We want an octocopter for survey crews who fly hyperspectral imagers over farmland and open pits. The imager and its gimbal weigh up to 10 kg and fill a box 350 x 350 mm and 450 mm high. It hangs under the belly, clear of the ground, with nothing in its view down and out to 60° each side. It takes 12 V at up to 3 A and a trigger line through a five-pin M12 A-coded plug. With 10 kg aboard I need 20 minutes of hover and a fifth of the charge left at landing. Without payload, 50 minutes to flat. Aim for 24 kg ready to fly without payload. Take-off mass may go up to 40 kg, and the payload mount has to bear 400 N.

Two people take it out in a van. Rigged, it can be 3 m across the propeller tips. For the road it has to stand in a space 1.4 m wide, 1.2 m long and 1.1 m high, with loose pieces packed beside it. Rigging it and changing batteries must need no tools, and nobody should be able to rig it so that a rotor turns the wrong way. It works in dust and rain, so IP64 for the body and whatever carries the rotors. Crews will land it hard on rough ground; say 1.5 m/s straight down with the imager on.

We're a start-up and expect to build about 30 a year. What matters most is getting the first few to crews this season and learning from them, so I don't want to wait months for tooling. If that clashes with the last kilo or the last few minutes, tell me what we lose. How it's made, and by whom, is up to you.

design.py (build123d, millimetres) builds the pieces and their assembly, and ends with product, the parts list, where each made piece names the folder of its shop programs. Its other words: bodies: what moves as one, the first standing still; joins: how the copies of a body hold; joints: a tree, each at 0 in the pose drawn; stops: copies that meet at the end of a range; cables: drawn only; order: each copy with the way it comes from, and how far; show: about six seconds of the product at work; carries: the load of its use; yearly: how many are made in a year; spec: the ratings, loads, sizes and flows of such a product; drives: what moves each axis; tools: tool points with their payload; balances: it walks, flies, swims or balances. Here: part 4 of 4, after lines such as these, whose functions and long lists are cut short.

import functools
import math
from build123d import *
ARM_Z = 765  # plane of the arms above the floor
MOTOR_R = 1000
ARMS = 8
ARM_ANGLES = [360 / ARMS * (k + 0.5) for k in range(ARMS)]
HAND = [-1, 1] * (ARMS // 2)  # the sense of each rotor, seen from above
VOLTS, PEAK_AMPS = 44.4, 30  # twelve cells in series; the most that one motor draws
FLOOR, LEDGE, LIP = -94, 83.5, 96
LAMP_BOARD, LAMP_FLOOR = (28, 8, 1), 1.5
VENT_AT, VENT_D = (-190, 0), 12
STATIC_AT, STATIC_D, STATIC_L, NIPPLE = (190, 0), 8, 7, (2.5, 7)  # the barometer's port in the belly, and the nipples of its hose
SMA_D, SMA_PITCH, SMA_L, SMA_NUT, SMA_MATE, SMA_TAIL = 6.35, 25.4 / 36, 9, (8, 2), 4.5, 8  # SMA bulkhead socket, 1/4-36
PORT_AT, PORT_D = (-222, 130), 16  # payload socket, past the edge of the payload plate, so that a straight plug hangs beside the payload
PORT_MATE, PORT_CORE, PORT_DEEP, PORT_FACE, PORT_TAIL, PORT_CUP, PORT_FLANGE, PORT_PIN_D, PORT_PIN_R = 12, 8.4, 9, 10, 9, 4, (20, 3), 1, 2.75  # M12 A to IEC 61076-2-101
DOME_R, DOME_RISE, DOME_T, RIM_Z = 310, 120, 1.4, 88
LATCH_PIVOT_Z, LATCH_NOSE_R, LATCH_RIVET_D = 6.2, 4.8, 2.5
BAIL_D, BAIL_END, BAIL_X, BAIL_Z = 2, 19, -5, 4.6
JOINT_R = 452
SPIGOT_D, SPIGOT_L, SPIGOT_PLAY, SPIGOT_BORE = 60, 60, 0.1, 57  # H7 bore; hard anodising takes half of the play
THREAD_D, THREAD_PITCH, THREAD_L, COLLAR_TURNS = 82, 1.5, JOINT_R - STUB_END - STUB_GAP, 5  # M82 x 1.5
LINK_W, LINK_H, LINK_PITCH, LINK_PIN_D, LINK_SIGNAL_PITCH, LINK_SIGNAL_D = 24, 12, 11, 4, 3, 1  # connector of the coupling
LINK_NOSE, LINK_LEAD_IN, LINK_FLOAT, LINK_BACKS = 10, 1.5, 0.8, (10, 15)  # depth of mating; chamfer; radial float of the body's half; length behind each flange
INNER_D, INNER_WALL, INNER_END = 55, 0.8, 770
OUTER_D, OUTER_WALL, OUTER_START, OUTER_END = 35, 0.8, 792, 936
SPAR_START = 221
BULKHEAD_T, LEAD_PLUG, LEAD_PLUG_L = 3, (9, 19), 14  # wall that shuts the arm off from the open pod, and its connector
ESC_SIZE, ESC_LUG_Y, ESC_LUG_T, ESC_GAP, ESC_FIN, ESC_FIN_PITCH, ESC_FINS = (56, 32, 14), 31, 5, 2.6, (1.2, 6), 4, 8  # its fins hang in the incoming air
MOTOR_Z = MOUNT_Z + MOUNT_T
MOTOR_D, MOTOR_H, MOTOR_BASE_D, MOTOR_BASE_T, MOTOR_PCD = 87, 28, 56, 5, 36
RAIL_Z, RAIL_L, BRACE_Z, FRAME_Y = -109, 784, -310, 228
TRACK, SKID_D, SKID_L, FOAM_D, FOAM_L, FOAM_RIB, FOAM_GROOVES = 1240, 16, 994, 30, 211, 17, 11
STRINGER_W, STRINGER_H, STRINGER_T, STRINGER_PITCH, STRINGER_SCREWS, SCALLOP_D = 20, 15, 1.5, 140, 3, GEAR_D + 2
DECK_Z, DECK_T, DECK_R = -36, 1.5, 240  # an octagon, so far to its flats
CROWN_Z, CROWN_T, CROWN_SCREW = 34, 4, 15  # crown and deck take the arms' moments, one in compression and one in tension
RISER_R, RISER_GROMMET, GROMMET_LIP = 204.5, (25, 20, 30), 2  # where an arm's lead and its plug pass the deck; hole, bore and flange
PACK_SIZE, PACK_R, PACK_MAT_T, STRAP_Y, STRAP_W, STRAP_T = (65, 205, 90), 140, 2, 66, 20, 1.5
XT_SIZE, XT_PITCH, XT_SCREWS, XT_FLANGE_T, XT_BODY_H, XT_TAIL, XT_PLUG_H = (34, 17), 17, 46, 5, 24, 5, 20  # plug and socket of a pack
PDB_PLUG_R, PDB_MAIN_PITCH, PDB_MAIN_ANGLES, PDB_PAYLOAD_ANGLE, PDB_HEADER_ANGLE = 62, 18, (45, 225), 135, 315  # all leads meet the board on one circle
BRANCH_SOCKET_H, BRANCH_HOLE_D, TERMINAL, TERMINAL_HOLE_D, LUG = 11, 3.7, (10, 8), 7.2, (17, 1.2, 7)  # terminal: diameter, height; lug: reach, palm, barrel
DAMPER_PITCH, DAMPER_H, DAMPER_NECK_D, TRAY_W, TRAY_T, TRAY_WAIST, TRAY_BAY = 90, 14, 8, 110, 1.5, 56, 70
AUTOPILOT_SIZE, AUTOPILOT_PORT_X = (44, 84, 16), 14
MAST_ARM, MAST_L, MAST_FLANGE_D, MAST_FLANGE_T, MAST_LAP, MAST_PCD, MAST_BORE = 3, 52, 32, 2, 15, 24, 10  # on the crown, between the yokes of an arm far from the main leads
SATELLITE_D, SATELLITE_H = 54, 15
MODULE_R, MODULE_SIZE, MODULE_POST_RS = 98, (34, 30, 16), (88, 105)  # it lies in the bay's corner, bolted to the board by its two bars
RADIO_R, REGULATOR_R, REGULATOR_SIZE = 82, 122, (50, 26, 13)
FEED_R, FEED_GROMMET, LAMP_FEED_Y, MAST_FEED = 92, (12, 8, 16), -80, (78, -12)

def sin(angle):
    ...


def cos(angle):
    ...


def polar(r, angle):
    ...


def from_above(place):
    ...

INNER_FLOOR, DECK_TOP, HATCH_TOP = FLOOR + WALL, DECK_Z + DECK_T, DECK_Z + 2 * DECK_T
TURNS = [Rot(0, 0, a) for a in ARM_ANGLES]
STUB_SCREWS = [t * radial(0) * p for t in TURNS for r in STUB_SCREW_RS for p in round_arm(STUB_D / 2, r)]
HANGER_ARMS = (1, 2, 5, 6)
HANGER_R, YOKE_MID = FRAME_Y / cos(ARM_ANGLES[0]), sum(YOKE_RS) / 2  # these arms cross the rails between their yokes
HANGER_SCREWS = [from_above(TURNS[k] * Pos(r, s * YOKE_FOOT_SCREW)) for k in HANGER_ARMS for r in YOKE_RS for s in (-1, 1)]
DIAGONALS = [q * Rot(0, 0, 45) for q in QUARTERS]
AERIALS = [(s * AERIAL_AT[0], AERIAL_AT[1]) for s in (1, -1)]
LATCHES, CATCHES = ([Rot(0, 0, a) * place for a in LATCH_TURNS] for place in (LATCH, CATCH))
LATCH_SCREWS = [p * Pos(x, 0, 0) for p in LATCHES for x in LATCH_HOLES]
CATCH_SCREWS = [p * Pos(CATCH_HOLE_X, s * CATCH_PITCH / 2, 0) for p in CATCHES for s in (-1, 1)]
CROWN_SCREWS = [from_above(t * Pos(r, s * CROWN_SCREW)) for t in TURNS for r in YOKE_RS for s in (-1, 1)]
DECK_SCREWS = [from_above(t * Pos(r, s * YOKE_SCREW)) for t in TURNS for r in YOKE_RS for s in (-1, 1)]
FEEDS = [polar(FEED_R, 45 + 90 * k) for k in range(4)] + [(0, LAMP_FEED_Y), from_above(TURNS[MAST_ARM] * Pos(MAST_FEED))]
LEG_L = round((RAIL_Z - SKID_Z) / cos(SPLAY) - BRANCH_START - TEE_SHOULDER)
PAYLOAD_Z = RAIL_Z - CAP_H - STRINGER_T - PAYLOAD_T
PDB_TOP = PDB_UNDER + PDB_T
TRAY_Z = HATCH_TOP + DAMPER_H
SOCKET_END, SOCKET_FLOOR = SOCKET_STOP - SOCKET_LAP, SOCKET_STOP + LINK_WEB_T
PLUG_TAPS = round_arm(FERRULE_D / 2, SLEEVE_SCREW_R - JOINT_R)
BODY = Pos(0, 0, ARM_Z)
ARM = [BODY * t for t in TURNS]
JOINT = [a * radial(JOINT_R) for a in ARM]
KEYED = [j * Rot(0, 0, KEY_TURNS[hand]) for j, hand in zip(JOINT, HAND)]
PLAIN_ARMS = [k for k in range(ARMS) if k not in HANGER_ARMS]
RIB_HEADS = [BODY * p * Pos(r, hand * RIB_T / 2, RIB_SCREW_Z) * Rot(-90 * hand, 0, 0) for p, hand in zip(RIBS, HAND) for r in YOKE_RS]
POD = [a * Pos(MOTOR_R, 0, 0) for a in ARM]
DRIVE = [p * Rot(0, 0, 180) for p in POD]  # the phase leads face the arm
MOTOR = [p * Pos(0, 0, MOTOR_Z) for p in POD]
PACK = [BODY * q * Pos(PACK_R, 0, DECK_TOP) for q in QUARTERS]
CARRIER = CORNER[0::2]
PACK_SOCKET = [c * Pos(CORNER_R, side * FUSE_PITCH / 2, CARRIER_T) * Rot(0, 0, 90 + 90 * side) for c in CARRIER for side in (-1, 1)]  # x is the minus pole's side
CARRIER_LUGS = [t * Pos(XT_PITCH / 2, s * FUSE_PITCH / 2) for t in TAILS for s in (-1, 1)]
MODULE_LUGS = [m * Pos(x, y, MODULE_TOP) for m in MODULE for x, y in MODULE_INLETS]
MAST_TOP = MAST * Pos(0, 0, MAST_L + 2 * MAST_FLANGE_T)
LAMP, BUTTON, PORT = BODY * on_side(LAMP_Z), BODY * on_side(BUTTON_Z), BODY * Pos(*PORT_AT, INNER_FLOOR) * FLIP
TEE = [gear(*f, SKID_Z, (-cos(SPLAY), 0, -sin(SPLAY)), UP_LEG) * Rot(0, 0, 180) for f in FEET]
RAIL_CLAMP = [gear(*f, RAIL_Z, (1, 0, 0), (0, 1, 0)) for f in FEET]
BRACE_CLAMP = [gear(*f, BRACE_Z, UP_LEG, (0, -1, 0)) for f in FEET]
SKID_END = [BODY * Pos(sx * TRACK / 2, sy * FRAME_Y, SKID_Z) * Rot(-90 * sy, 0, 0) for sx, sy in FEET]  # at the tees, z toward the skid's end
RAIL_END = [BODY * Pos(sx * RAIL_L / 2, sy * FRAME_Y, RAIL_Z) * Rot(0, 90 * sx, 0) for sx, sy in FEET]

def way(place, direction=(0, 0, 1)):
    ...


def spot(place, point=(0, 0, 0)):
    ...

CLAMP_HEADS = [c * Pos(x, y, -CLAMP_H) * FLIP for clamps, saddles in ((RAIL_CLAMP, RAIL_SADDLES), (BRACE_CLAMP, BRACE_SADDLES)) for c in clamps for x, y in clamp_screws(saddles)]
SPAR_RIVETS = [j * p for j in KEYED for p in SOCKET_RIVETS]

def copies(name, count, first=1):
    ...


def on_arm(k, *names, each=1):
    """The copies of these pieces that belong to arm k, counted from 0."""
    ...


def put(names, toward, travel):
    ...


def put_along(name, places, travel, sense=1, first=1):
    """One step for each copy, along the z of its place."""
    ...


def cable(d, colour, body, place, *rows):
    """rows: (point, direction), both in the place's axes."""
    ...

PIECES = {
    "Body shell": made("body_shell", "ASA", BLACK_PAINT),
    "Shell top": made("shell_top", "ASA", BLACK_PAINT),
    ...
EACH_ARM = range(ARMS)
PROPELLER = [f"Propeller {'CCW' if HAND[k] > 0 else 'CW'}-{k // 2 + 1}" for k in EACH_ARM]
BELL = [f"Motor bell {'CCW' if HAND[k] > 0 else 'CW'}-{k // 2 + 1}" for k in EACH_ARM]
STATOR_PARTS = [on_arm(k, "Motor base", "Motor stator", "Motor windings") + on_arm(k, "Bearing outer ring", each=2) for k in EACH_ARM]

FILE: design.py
BELL_PARTS = [[BELL[k]] + on_arm(k, "Motor magnets", "Motor retainer") + on_arm(k, "Bearing inner ring", each=2) for k in EACH_ARM]
BODIES = {"frame": ["Body shell-1"],
          "dome": ["Dome-1", "Dome seal-1", *copies("Catch plate", 2), *copies("Catch screw", 4), *copies("Skin washer", 4, 5), *copies("Skin nut", 4, 5)]}
BODIES |= {f"latch {part} {k}": [f"Latch {part}-{k}"] for k in (1, 2) for part in ("lever", "bail")}
for k in EACH_ARM:
    BODIES[f"arm {k + 1}"] = (on_arm(k, "Plug", "Arm connector", "Spigot seal", "Root sleeve", "Inner tube", "Reducer", "Outer tube", "Pod", "Pod pin",
                                     "Motor plate", "Speed controller", "Controller socket", "Controller plug")
                              + on_arm(k, "Connector screw", "Arm rivet", "Controller screw", each=2)
                              + on_arm(k, "Sleeve screw", "Post sleeve", "Pod screw", "Motor screw", each=4) + STATOR_PARTS[k])
    BODIES[f"collar {k + 1}"] = on_arm(k, "Collar", "Collar brake ring")
    BODIES[f"rotor {k + 1}"] = BELL_PARTS[k] + on_arm(k, "Propeller seat", "Hub plate") + [PROPELLER[k]] + on_arm(k, "Propeller screw", each=4)

# Epoxy between metals, which are anodised for it; acrylic on the shell's seam; polyurethane where the shell meets sockets, ribs and hangers
HALVES = ["Body shell-1", "Shell top-1"]
YOKES = [on_arm(HANGER_ARMS.index(k), "Gear yoke", each=2) if k in HANGER_ARMS else on_arm(PLAIN_ARMS.index(k), "Yoke", each=2) for k in EACH_ARM]
ALL_YOKES, ALL_HANGERS = [name for pair in YOKES for name in pair], [f"Hanger {hand}-{k}" for k in (1, 2) for hand in ("right", "left")]
JOINS = [[*HALVES, "glue"]] + [[name, half, "glue"] for name in copies("Seam strip", ARMS) for half in HALVES]
JOINS += [[bed, other, "glue"] for bed, name in zip(copies("Rib bed", ARMS) + copies("Hanger bed", 4), copies("Rib", ARMS) + ALL_HANGERS) for other in (name, "Body shell-1")]
JOINS += [[bed, other, "glue"] for k in EACH_ARM for bed in on_arm(k, "Stub bed") + on_arm(k, "Land bed", each=2) for other in on_arm(k, "Socket") + HALVES]
JOINS += [[a, b, "glue"] for a, b in [("Lamp bezel-1", "Body shell-1"), ("Lamp board-1", "Lamp bezel-1"), ("Lamp lens-1", "Lamp bezel-1"), ("Mast-1", "Mast flange-1"), ("Mast-1", "Mast flange-2")]]
JOINS += [[name, ring, "glue"] for name in ALL_YOKES for ring in ("Deck-1", "Crown-1")]
TAPED = [*[(name, "Body shell-1") for name in ["Payload regulator-1", *copies("Power module", 2)]], ("Receiver-1", "Hatch-1"), ("Telemetry radio-1", "Hatch-1"),
         ("Autopilot-1", "Autopilot tray-1"), *[(name, "Deck-1") for name in copies("Pack mat", 4)], *[(name, "Shell top-1") for name in copies("Latch pad", 2)], ("Dome seal-1", "Dome-1")]
JOINS += [[a, b, "glue"] for a, b in TAPED]  # double-sided tape or a self-adhesive back, which peels off for a change
JOINS += [[name, sheet, "snap"] for grommets, sheet in ((copies("Riser grommet", ARMS), "Deck-1"), (copies("Hatch grommet", len(FEEDS)), "Hatch-1")) for name in grommets]
JOINS += [["Payload socket insert-1", "Payload socket shell-1", "glue"]]  # comes potted
JOINS += [[name, "Deck-1", "press"] for name in copies("Clinch nut", 12)]  # clinched: the sheet flows into the nut's undercut
JOINS += [[name, f"Socket carrier-{k + 1}", "press"] for k in range(2) for name in on_arm(k, "Socket insert", each=4)]  # set hot
JOINS += [[name, "Distribution board-1", "solder"] for name in copies("Branch socket", ARMS) + copies("Main terminal", 4)]
for k in EACH_ARM:
    JOINS += [[*on_arm(k, a, b), "glue"] for a, b in [("Spar", "Socket"), ("Inner tube", "Plug"), ("Reducer", "Inner tube"), ("Outer tube", "Reducer"),
                                                      ("Pod", "Outer tube"), ("Root sleeve", "Inner tube"), ("Pod pin", "Pod"), ("Controller socket", "Pod")]]
    JOINS += [[name, *on_arm(k, "Pod"), "glue"] for name in on_arm(k, "Post sleeve", each=4)]
    JOINS += [[name, yoke, "glue"] for name in on_arm(k, "Spar", "Rib") for yoke in YOKES[k]] + [[*pair, "press"] for pair in zip(on_arm(k, "Yoke pin", each=2), YOKES[k])]
    JOINS += [[*on_arm(k, "Key pin", "Socket"), "press"], [*on_arm(k, "Rib"), "Deck-1", "glue"]]
TEES = copies("Front tee", 2) + copies("Rear tee", 2)
for k, name in enumerate(TEES):
    side, frame = k % 2 + 1, k // 2 + 1
    JOINS += [[f"{clamp} clamp left-{k + 1}", held, "clamp"] for clamp in ("Rail", "Brace") for held in (f"Leg-{k + 1}", f"{clamp}-{frame}")]
    JOINS += [[f"Hanger cap-{k + 1}", f"Rail-{2 - k // 2}", "clamp"], [f"Rail plug-{k + 1}", f"Rail-{frame}", "press"]]
    JOINS += [[name, f"Leg-{k + 1}", "glue"], [f"Foam sleeve-{k + 1}", f"Skid-{side}", "glue"], [f"Skid ring-{k + 1}", f"Skid-{side}", "glue"], [f"Skid plug-{k + 1}", f"Skid-{side}", "press"]]
    JOINS += [[f"Damper-{k + 1}", plate, "snap"] for plate in ("Hatch-1", "Autopilot tray-1")]
    JOINS += [[strap, held, "tie"] for strap in on_arm(k, "Strap", each=2) for held in (f"Battery pack-{k + 1}", "Deck-1")]  # closed by hook and loop

ARM_TRAVEL, DOME_LIFTS, LEVER_OPENS, BAIL_LIFTS = SPIGOT_L + 6, 40, 130, 150
UNSCREWED = 360 * ARM_TRAVEL / THREAD_PITCH
JOINTS, UNLATCHED = [], {}
for k, place in enumerate(LATCHES, 1):
    lever, bail = f"latch lever {k}", f"latch bail {k}"
    UNLATCHED |= {lever: LEVER_OPENS, bail: BAIL_LIFTS}
    JOINTS += [{"name": lever, "type": "hinge", "on": "frame", "moves": lever, "at": spot(BODY * place, (0, 0, LATCH_PIVOT_Z)), "axis": way(place, (0, 1, 0)), "range": [0, LEVER_OPENS],
                "after": {bail: BAIL_LIFTS}},  # the bail trails on the hook as the lever rises, and is then lifted off
               {"name": bail, "type": "hinge", "on": lever, "moves": bail, "at": spot(BODY * place, (BAIL_X, 0, BAIL_Z)), "axis": way(place, (0, -1, 0)), "slack": True,
                "after": {"dome": DOME_LIFTS}}]  # it swings as soon as the open lever has slackened it off the hook
JOINTS += [{"name": "dome", "type": "slide", "on": "frame", "moves": "dome", "at": spot(BODY, (0, 0, RIM_Z)), "axis": [0, 0, 1], "range": [0, DOME_LIFTS], "comes_out": True, "holds_by": "hand", "after": UNLATCHED}]
for k in EACH_ARM:
    arm, collar, rotor = (f"{name} {k + 1}" for name in ("arm", "collar", "rotor"))
    JOINTS += [{"name": arm, "type": "slide", "on": "frame", "moves": arm, "at": spot(JOINT[k]), "axis": way(JOINT[k]), "range": [0, ARM_TRAVEL], "comes_out": True, "after": {collar: UNSCREWED}},
               {"name": collar, "type": "screw", "on": "frame", "moves": collar, "at": spot(JOINT[k]), "axis": way(JOINT[k]), "pitch": THREAD_PITCH, "range": [0, UNSCREWED], "comes_out": True},
               {"name": rotor, "type": "hinge", "on": arm, "moves": rotor, "at": spot(MOTOR[k]), "axis": [0, 0, HAND[k]]}]

# ---- Order of assembly
ABOVE, BELOW = [0, 0, 1], [0, 0, -1]
LATCH_OPEN = {"aside": {f"Latch {part}-{k}": [30, 40 * side, 0] for k, side in ((1, -1), (2, 1)) for part in ("lever", "bail")}}  # swung open on their pivots
ORDER = [
    {"group": "payload plate", "steps": [
        {"put": ["Payload plate-1"]}, put(copies("Stringer", 2), ABOVE, 10), put(copies("Stringer screw", 2 * STRINGER_SCREWS), BELOW, 15), put(copies("Stringer nut", 2 * STRINGER_SCREWS), ABOVE, 20),
        put(copies("Hanger cap", 4), ABOVE, 20)]},
    {"group": "board", "steps": [{"put": ["Distribution board-1"]}, put(copies("Branch socket", ARMS) + copies("Main terminal", 4), ABOVE, 30)]},
    {"group": "shell top", "steps": [
        {"put": ["Shell top-1"]}, put(copies("Latch pad", 2), ABOVE, 20),
        *[put([f"Latch {part}-{k}" for part in ("base", "lever", "bail")], way(place), 30) for k, place in enumerate(LATCHES, 1)],
        *[step | LATCH_OPEN for step in put_along("Latch screw", LATCH_SCREWS, 20)], *put_along("Skin washer", LATCH_SCREWS, 20, -1), *put_along("Skin nut", LATCH_SCREWS, 20, -1)]},
    {"group": "mast", "steps": [
        {"put": ["Mast flange-2"]}, put("Satellite unit-1", ABOVE, 10), put(copies("Satellite screw", 3), BELOW, 25), put("Mast-1", BELOW, 25)]},
    {"group": "hatch", "steps": [
        {"put": ["Hatch-1"]}, put(copies("Damper", 4) + copies("Hatch grommet", len(FEEDS)), ABOVE, 10), put("Autopilot tray-1", ABOVE, 20), put("Autopilot-1", ABOVE, 20),
        put(["Receiver-1", "Telemetry radio-1"], ABOVE, 60)]},
    *[{"group": f"carrier {k + 1}", "steps": [
        {"put": on_arm(k, "Socket carrier")}, put(on_arm(k, "Socket insert", each=4), ABOVE, 20), put(on_arm(k, "Pack socket", each=2), ABOVE, 40), put(on_arm(k, "Socket screw", each=4), ABOVE, 20),
        put(on_arm(k, "String fuse") + on_arm(k, "Cable lug", each=2), BELOW, 20), put(on_arm(k, "Terminal screw", each=2) + on_arm(k + 2, "Terminal screw", each=2), BELOW, 20)]} for k in range(2)],
    {"group": "dome", "steps": [
        {"put": ["Dome-1"]}, *put_along("Catch plate", CATCHES, 20), *put_along("Catch screw", CATCH_SCREWS, 20),
        *put_along("Skin washer", CATCH_SCREWS, 20, -1, 5), *put_along("Skin nut", CATCH_SCREWS, 20, -1, 5), put("Dome seal-1", BELOW, 15)]}]
for k in EACH_ARM:
    out, back = way(JOINT[k]), way(JOINT[k], (0, 0, -1))
    ORDER += [
        {"group": f"socket {k + 1}", "steps": [
            {"put": on_arm(k, "Socket")}, put(on_arm(k, "Spar"), back, 30), *put_along("Spar rivet", SPAR_RIVETS[2 * k:2 * k + 2], 20, first=2 * k + 1),
            put(on_arm(k, "Key pin"), way(KEYED[k], (1, 0, 0)), 15)]},
        {"group": f"drive {k + 1}", "steps": [
            {"put": STATOR_PARTS[k] + BELL_PARTS[k]}, put(on_arm(k, "Motor plate"), BELOW, 10), put(on_arm(k, "Motor screw", each=4), BELOW, 15),
            put(on_arm(k, "Speed controller"), BELOW, 10), put(on_arm(k, "Controller screw", each=2), BELOW, 25)]},
        {"group": f"collar {k + 1}", "steps": [{"put": on_arm(k, "Collar")}, put(on_arm(k, "Collar brake ring"), out, 15)]},
        {"group": f"arm {k + 1}", "steps": [
            {"put": on_arm(k, "Plug")}, put(on_arm(k, "Spigot seal"), back, 60), put(f"@collar {k + 1}", out, 50),
            put(on_arm(k, "Inner tube"), out, 40), put(on_arm(k, "Root sleeve"), out, 330),
            *put_along("Sleeve screw", [JOINT[k] * p for p in PLUG_TAPS], 20, first=4 * k + 1),
            put(on_arm(k, "Reducer"), out, 30), put(on_arm(k, "Outer tube"), out, 35), put(on_arm(k, "Arm rivet", each=2), BELOW, 20),
            put(on_arm(k, "Pod"), out, 40), put(on_arm(k, "Pod pin") + on_arm(k, "Post sleeve", each=4), BELOW, 40),
            *[{"put": on_arm(k, name), "path": [[50 * v for v in out], [0, 0, 60]]} for name in ("Controller socket", "Controller plug")],
            put(on_arm(k, "Arm connector"), back, 30), put(on_arm(k, "Connector screw", each=2), back, 15),
            put(f"@drive {k + 1}", ABOVE, 40), put(on_arm(k, "Pod screw", each=4), BELOW, 45)]}]
ORDER += [{"group": "gear", "steps": [{"put": copies("Rail", 2) + copies("Brace", 2)}]}]
GEAR_STEPS = ORDER[-1]["steps"]
for k, place in enumerate(TEE):
    GEAR_STEPS += [put(f"{clamp} clamp right-{k + 1}", way(c[k], (0, 0, 1)), 20) for clamp, c in (("Rail", RAIL_CLAMP), ("Brace", BRACE_CLAMP))]
    GEAR_STEPS += [put(f"Leg-{k + 1}", way(place, (0, 0, -1)), LEG_L)]
    GEAR_STEPS += [put(f"{clamp} clamp left-{k + 1}", way(c[k], (0, 0, -1)), 20) for clamp, c in (("Rail", RAIL_CLAMP), ("Brace", BRACE_CLAMP))]
    GEAR_STEPS += [put(TEES[k], way(place, (0, 0, -1)), 35)]
GEAR_STEPS += [put([f"Clamp screw-{k + 1}" for k, p in enumerate(CLAMP_HEADS) if way(p)[1] * sy > 0], [0, sy, 0], 30) for sy in (-1, 1)]
GEAR_STEPS += [put(copies("Skid", 2), [0, -1, 0], SKID_L), *put_along("Tee screw", [t * Rot(0, 90, 0) for t in TEE], 15),
               *put_along("Foam sleeve", SKID_END, 270), *put_along("Skid ring", SKID_END, 55), *put_along("Skid plug", SKID_END, 20), *put_along("Rail plug", RAIL_END, 20)]
# The metal frame is screwed and pinned in the open, and all its bonds cure at once on a table whose eight mandrels hold the sockets' bores within 0.2.
# It then takes the arms' leads, and the shell closes round it; the stub screws are drawn up when the sealant has cured.
ORDER += [{"group": "frame", "steps": [
    {"put": ["Deck-1"]}, put(copies("Clinch nut", 12), BELOW, 10), put(copies("Riser grommet", ARMS) + copies("Pack mat", 4), ABOVE, 10),
    put(ALL_YOKES, ABOVE, 70), put(copies("Deck screw", len(DECK_SCREWS)), BELOW, 15), put(copies("Rib", ARMS), BELOW, 70), *put_along("Rib screw", RIB_HEADS, 15),
    put(ALL_HANGERS, BELOW, 20), put(copies("Hanger screw", len(HANGER_SCREWS)), BELOW, 30), *[put(f"@socket {k + 1}", way(JOINT[k]), 80) for k in EACH_ARM],
    put(copies("Yoke pin", 2 * ARMS), ABOVE, 15), put("Crown-1", ABOVE, 10), put(copies("Crown screw", len(CROWN_SCREWS)), ABOVE, 15),
    *[put(names, way(JOINT[k]), 90) for k in EACH_ARM for names in (on_arm(k, "Body connector") + on_arm(k, "Float bush", each=2), on_arm(k, "Bush screw", each=2))],
    {"put": copies("Land bed", 2 * ARMS) + copies("Stub bed", ARMS), "in_place": "poured"}]}]
ORDER += [
    {"put": ["Body shell-1"]}, put(copies("Seam strip", ARMS), ABOVE, 20), put("Lamp bezel-1", way(LAMP), 20), put("Lamp board-1", way(LAMP), 15), put("Lamp lens-1", way(LAMP), 10),
    put("Safety button-1", way(BUTTON), 25), put("Button nut-1", way(BUTTON, (0, 0, -1)), 15),
    put(["Vent-1", "Static port-1"], BELOW, 20), put(["Vent nut-1", "Static port nut-1", *copies("Aerial socket", 2)], ABOVE, 20), put(copies("Aerial nut", 2), BELOW, 15),
    put([f"Payload socket {part}-1" for part in ("shell", "insert", "contacts")], ABOVE, 20), put("Payload socket nut-1", BELOW, 15), put("Payload socket cap-1", BELOW, 15),
    put(copies("Standoff", 4) + ["Payload regulator-1"], ABOVE, 100), put(copies("Belly washer", 4), BELOW, 10), put(copies("Belly screw", 4), BELOW, 15),
    {"put": copies("Rib bed", ARMS), "in_place": "poured"}, put("@frame", ABOVE, 130), {"put": copies("Hanger bed", 4), "in_place": "poured"},
    put("@shell top", ABOVE, 170), *put_along("Stub screw", STUB_SCREWS, 15),
    # What carries the main current goes in after the shell is shut, and so comes out again: each joint is a screw that a straight key reaches from above
    put("@board", ABOVE, 140), put(copies("Board screw", 4) + copies("Branch plug", ARMS) + copies("Power module", 2), ABOVE, 140), put(copies("Terminal screw", 4, 9), ABOVE, 140),
    put(copies("Pack stop", 2), ABOVE, 100),
    *[{"put": [f"@carrier {k}"], "path": [[0, 0, 30], [25 * v for v in way(c, (-1, 0, 0))], [0, 0, 120]]} for k, c in enumerate(CARRIER, 1)], put(copies("Corner screw", 8), ABOVE, 100),
    *[{"put": [f"Cable lug-{k}"], "path": [[0, 0, 10], [10 * v for v in way(p, (-1, 0, 0))], [0, 0, 140]]} for k, p in enumerate(MODULE_LUGS, 5)], put(copies("Terminal screw", 4, 13), ABOVE, 140),
    put("@hatch", ABOVE, 90), put(copies("Hatch screw", 4), ABOVE, 90), put("Mast flange-1", ABOVE, 60), put(copies("Mast screw", 3), ABOVE, 60), put("@mast", ABOVE, 60),
    put("@gear", BELOW, 40), put("@payload plate", BELOW, 40), put(copies("Cap screw", 8), BELOW, 35), put(["Telemetry aerial-1", "Receiver aerial-1"], BELOW, 15),
    put(copies("Battery pack", 4), ABOVE, 140), {"put": copies("Strap", 8), "in_place": "threaded"}, put(copies("Pack plug", 4), ABOVE, 130),
    put("@dome", ABOVE, 100) | LATCH_OPEN]
for k in EACH_ARM:
    ORDER += [put(f"@arm {k + 1}", way(JOINT[k]), 70)]
ORDER += [put(copies("Propeller seat", ARMS), ABOVE, 20), put(PROPELLER, ABOVE, 20), put(copies("Hub plate", ARMS), ABOVE, 10), put(copies("Propeller screw", 4 * ARMS), ABOVE, 25)]

# ---- Leads
X, Y, Z, NX, NY, NZ = (1, 0, 0), (0, 1, 0), (0, 0, 1), (-1, 0, 0), (0, -1, 0), (0, 0, -1)
BRANCH_Z, HOSE_Z, LAMP_LEAD_Z, LOW_LEAD_Z, PACK_LEAD_Z = -44, -65, -55, -56, 66
PORT_BACK, SIGNAL_Z = INNER_FLOOR + PORT_TAIL + PORT_CUP, TRAY_Z + TRAY_T + AUTOPILOT_SIZE[2] / 2
LINK_BACK, LINK_FRONT = JOINT_R + SOCKET_FLOOR - LINK_BACKS[0], JOINT_R - SPIGOT_L + LINK_BACKS[1]
CABLES = []
for k in EACH_ARM:
    end, socket_z = ESC_SIZE[0] / 2, OUTER_END + BULKHEAD_T + 3
    for d, colour, y_link, lane, z_link in ((3.5, "red", LINK_PITCH / 2, 3.5, -1), (3.5, "black", -LINK_PITCH / 2, -3.5, -1), (2, "white", 0, 0, 1.5)):
        CABLES += [cable(d, colour, "frame", ARM[k], ((PDB_PLUG_R, y_link, PDB_TOP + BRANCH_SOCKET_H + LEAD_PLUG_L), Z), ((PDB_PLUG_R + 12, y_link, BRANCH_Z), X),
                         ((RISER_R - 13, lane, BRANCH_Z), X), ((RISER_R, lane, BRANCH_Z + 13), Z), ((RISER_R + 20, lane, BRANCH_Z + 33), X), ((SPAR_START + 85, y_link, z_link), X), ((LINK_BACK, y_link, z_link), X)),
                   cable(d, colour, f"arm {k + 1}", ARM[k], ((LINK_FRONT, y_link, z_link), X), ((INNER_END, y_link, z_link), X), ((socket_z - 16, y_link, 0), X)),
                   # the loop under the controller lets the drive be lifted out and unplugged
                   cable(d, colour, f"arm {k + 1}", POD[k], ((socket_z + LEAD_PLUG_L - MOTOR_R, y_link, 0), X), ((8 - end, y_link, -15), X), ((end, y_link, -15), X),
                         ((end + 11, y_link, -4), Z), ((end, y_link, 7), NX))]
    CABLES += [cable(3, "black", f"arm {k + 1}", DRIVE[k], ((end, y, -1.5), X), ((end + 10, y, 8.5), Z), ((end, y, MOTOR_Z + MOTOR_BASE_T / 2), NX)) for y in (-4, 0, 4)]
for k, (place, socket_at) in enumerate(zip(PACK, PACK_SOCKET)):  # the two packs of a string point their leads at the corner between them
    pack_end = place * Rot(0, 0, 180 * (k % 2)) * Pos(0, PACK_SIZE[1] / 2, PACK_LEAD_Z)
    CABLES += [{"d": 6, "finish": f"{colour} rubber",
                "through": [["frame", spot(pack_end, (s * XT_PITCH / 2, 0, 0)), way(pack_end, Y)], ["frame", spot(socket_at, (s * XT_PITCH / 2, 0, XT_BODY_H / 2 + XT_PLUG_H)), list(NZ)]]}
               for colour, s in (("red", -1), ("black", 1))]
BARREL = (LUG[0], 0, LUG[2] / 2)
for k, (start, end) in enumerate(zip(CARRIER_LUGS, MODULE_LUGS)):  # from the carrier to the module, in the open between two ribs
    CABLES += [{"d": 6, "finish": ("red rubber", "black rubber")[k % 2], "through": [["frame", spot(start, BARREL), way(start, X)], ["frame", spot(end, BARREL), way(end, NX)]]}]

for half in (BODY, BODY * Rot(0, 0, 180)):
    CABLES += [cable(3, "grey", "frame", half, ((*polar(MODULE_R - 2, 45), INNER_FLOOR + MODULE_SIZE[2]), Z), ((*FEEDS[0], DECK_Z - 4), Z), ((*FEEDS[0], SIGNAL_Z - 13), Z), ((52, 65, SIGNAL_Z), NX),
                     ((32, 62, SIGNAL_Z), NX), ((14, AUTOPILOT_SIZE[1] / 2, SIGNAL_Z), NY))]
for s, (x, y), radio_end in zip((1, -1), AERIALS, (28, 23)):  # coaxial leads, which pass inside the ribs' toes
    feed = (s * FEEDS[0][0], FEEDS[0][1] + 2.8)
    CABLES += [cable(2, "black", "frame", BODY, ((s * RADIO_R, radio_end, HATCH_TOP + 9), Y), ((s * RADIO_R, feed[1] - 12, HATCH_TOP + 12), Y), ((feed[0] + 9 * s, feed[1], HATCH_TOP + 12), (-s, 0, 0)),
                     ((*feed, HATCH_TOP + 3), NZ), ((*feed, DECK_Z - 4), NZ), ((s * 50, 72, LOW_LEAD_Z), (-s, 0.2, 0)), ((s * 28, 76, LOW_LEAD_Z), (-s, 0.2, 0)), ((s * 6, 100, LOW_LEAD_Z), Y),
                     ((s * 20, FRAME_Y, LOW_LEAD_Z), Y), ((x - 12 * s, y - 12, LOW_LEAD_Z - 10), (s, 1, -0.5)), ((x, y, INNER_FLOOR + SMA_TAIL), NZ))]
SIDE_X, END_Y, REGULATOR_TOP = AUTOPILOT_SIZE[0] / 2, AUTOPILOT_SIZE[1] / 2, INNER_FLOOR + REGULATOR_SIZE[2]
PORT_X, PORT_Y = PORT_AT
CABLES += [
    cable(5, "grey", "frame", BODY, ((SIDE_X, -26, SIGNAL_Z), X), ((SIDE_X + 15, -26, SIGNAL_Z - 15), NZ), ((SIDE_X + 15, -26, DECK_Z), NZ), ((*polar(PDB_PLUG_R, PDB_HEADER_ANGLE), PDB_TOP + 6), NZ)),
    # the barometer's hose
    cable(4, "blue", "frame", BODY, ((*STATIC_AT, FLOOR + STATIC_L + NIPPLE[1]), Z), ((STATIC_AT[0] - 16, 0, HOSE_Z), NX), ((100, 0, LOW_LEAD_Z), NX), ((80, -20, LOW_LEAD_Z), NY),
          ((74, -52, LOW_LEAD_Z), (-1, -1.5, 0)), ((*FEEDS[3], DECK_Z - 4), Z), ((*FEEDS[3], SIGNAL_Z - 13), Z), ((52, -65, SIGNAL_Z), NX), ((30, -65, SIGNAL_Z), NX),
          ((AUTOPILOT_PORT_X, -END_Y - NIPPLE[1], SIGNAL_Z), Y)),
    # the satellite unit's lead goes down through the riser of its arm, and is laced to that arm's leads
    cable(3, "grey", "frame", ARM[MAST_ARM], ((YOKE_MID - SATELLITE_D / 2, 0, MAST_TOP.position.Z - ARM_Z + 4), NX), ((RISER_R + 4, -4, CROWN_Z + 40), NZ), ((RISER_R, -7.5, BRANCH_Z + 33), NZ),
          ((RISER_R, -7.5, BRANCH_Z + 13), NZ), ((RISER_R - 13, -7.5, BRANCH_Z), NX), ((MAST_FEED[0] + 12, MAST_FEED[1], BRANCH_Z - 2), NX), ((*MAST_FEED, DECK_TOP), Z),
          ((*MAST_FEED, SIGNAL_Z - 12), Z), ((MAST_FEED[0] - 12, MAST_FEED[1] + 2, SIGNAL_Z), (-1, 0.3, 0)),
          (tuple((TURNS[MAST_ARM].inverse() * Pos(-SIDE_X, 26, SIGNAL_Z)).position), (-cos(ARM_ANGLES[0]), -sin(ARM_ANGLES[0]), 0))),
    cable(3, "grey", "frame", BODY, ((13 - RADIO_R, 10, HATCH_TOP + 9), X), ((-SIDE_X, 10, SIGNAL_Z), X)),
    cable(3, "grey", "frame", BODY, ((RADIO_R - 15, 18, HATCH_TOP + 9), NX), ((SIDE_X, 18, SIGNAL_Z), NX)),
    # board and regulator lie on one diagonal; from there the leads turn off to the payload socket
    cable(4, "black", "frame", BODY * DIAGONALS[1], ((PDB_PLUG_R, 0, PDB_TOP + 9), Z), ((PDB_PLUG_R + 13, -2, PDB_TOP + 22), X), ((REGULATOR_R - 31, -7, PDB_TOP + 22), X),
          ((REGULATOR_R - 18, -7, PDB_TOP + 9), NZ), ((REGULATOR_R - 18, -7, REGULATOR_TOP), NZ)),
    cable(4, "black", "frame", BODY, ((*from_above(DIAGONALS[1] * Pos(REGULATOR_R + 18, -2)), REGULATOR_TOP), Z),
          ((*from_above(DIAGONALS[1] * Pos(REGULATOR_R + 38, -2)), LOW_LEAD_Z), (-1, 1, 0)), ((PORT_X + 16, PORT_Y + 2, LOW_LEAD_Z), NX),
          ((PORT_X + 1.4, PORT_Y + 1.4, LOW_LEAD_Z - 14), NZ), ((PORT_X + 1.4, PORT_Y + 1.4, PORT_BACK), NZ)),
    cable(3, "grey", "frame", BODY, ((-14, END_Y, SIGNAL_Z), Y), ((-32, 62, SIGNAL_Z), NX), ((-52, 65, SIGNAL_Z), NX), ((*FEEDS[1], SIGNAL_Z - 13), NZ), ((*FEEDS[1], LOW_LEAD_Z + 14), NZ),
          *[((*from_above(DIAGONALS[1] * Pos(r, 3)), LOW_LEAD_Z), (-1, 1, 0)) for r in (FEED_R + 16, REGULATOR_R + 38)],
          ((PORT_X + 12, PORT_Y - 3, LOW_LEAD_Z), NX), ((PORT_X - 2.1, PORT_Y - 2.1, LOW_LEAD_Z - 14), NZ), ((PORT_X - 2.1, PORT_Y - 2.1, PORT_BACK), NZ))]
for place, start, x in ((LAMP, LAMP_FLOOR, -2), (BUTTON, -14, 2)):
    inward = way(place, NZ)
    CABLES += [cable(3, "grey", "frame", Location(), (spot(place, (0, 0, start)), inward), (spot(place, (0, 0, start - 12)), inward), ((x, -250, ARM_Z + LAMP_LEAD_Z), Y),
                     ((x, LAMP_FEED_Y - 15, ARM_Z + LAMP_LEAD_Z), Y), ((x, LAMP_FEED_Y, ARM_Z + LAMP_LEAD_Z + 15), Z), ((x, LAMP_FEED_Y, ARM_Z + SIGNAL_Z - 15), Z),
                     ((x, LAMP_FEED_Y + 15, ARM_Z + SIGNAL_Z), Y), ((x, -END_Y, ARM_Z + SIGNAL_Z), Y))]

product = {
    "name": "Survey octocopter",
    "yearly": 30,
    "pieces": PIECES,
    "bodies": BODIES,
    "joins": JOINS,
    "joints": JOINTS,
    "stops": [{"joint": "dome", "at": 0, "between": ["Dome-1", "Latch pad-1"]}],
    # Each rotor lifts 85 N at 2.8 N m and 3800 rpm, and hovers with the 10 kg load at 46 N and 1.5 N m.
    # The rotors turn at 40 Hz or more in flight; the arms' bending modes, 16 to 31 Hz, are passed as they run up.
    "drives": [{"joint": f"rotor {k + 1}", "by": on_arm(k, "Motor base") + [BELL[k]], "rated": 1.9, "peak": 2.8, "speed": 22800} for k in EACH_ARM],
    "tools": [{"on": "Payload plate-1", "at": spot(BODY, (0, 0, PAYLOAD_Z)), "payload_kg": 10}],
    "balances": True,
    # 44.4 V, 240 A at most: two strings of two packs (6 mm leads, 8 AWG; 120 A plugs; 48 A in loaded hover). A 125 A fuse is the link between a string's two sockets;
    #   two lugged leads go from the sockets to a power module, which is bolted to two terminals of the board.
    #   Rotors 1 to 8: board, 35 A blade fuse, branch plug, two 3.5 mm leads (14 AWG, 30 A at most), blind-mate connector (40 A), plug in the pod (60 A peak), speed controller (60 A),
    #   three phase leads, motor. A short in one arm opens that arm's fuse alone.
    #   The controllers sense the rotors from the windings and brake through them; there is no encoder and no mechanical brake.
    # 5.3 V, 3 A from each power module, with its current signal: flight controller, which feeds satellite unit, receiver, telemetry radio and lamp by their leads; each radio has a coaxial lead to its aerial.
    #   Throttle: flight controller, ten-core lead, board, a 2 mm twisted pair to each pod, where its ground joins the minus pole.
    #   The safety button is an input of the flight controller and cuts all eight throttle outputs; the pack plugs isolate the aircraft.
    # 12 V, 4 A: board, 3 A fuse, payload regulator, payload socket; the flight controller's trigger lead ends on the same socket.
    "cables": CABLES,
    "order": ORDER,
    "show": [{"light": True, "seconds": 0.5}, {"move": {f"rotor {k + 1}": 360 for k in EACH_ARM}, "seconds": 1.5},
             {"move": {f"rotor {k + 1}": 3240 for k in EACH_ARM}, "seconds": 4, "steady": True}],
    "carries": [{"on": ["Payload plate-1"], "newtons": 400}],
    "spec": {"grams": 24000,
             "volts": VOLTS, "ip": 64,  # of the body and arms; the pods are open and drained, with rainproof motors and potted controllers
             "loads": [{"on": "Motor plate-1", "newtons": 85, "way": [0, 0, 1], "at": spot(MOTOR[0])}],
             "flows": [{"of": "air", "bar": 0, "in": spot(BODY, (*VENT_AT, FLOOR + 7)), "out": spot(BODY, (VENT_AT[0] + 7, VENT_AT[1], FLOOR - 3)), "bore": 1.5}]},
}
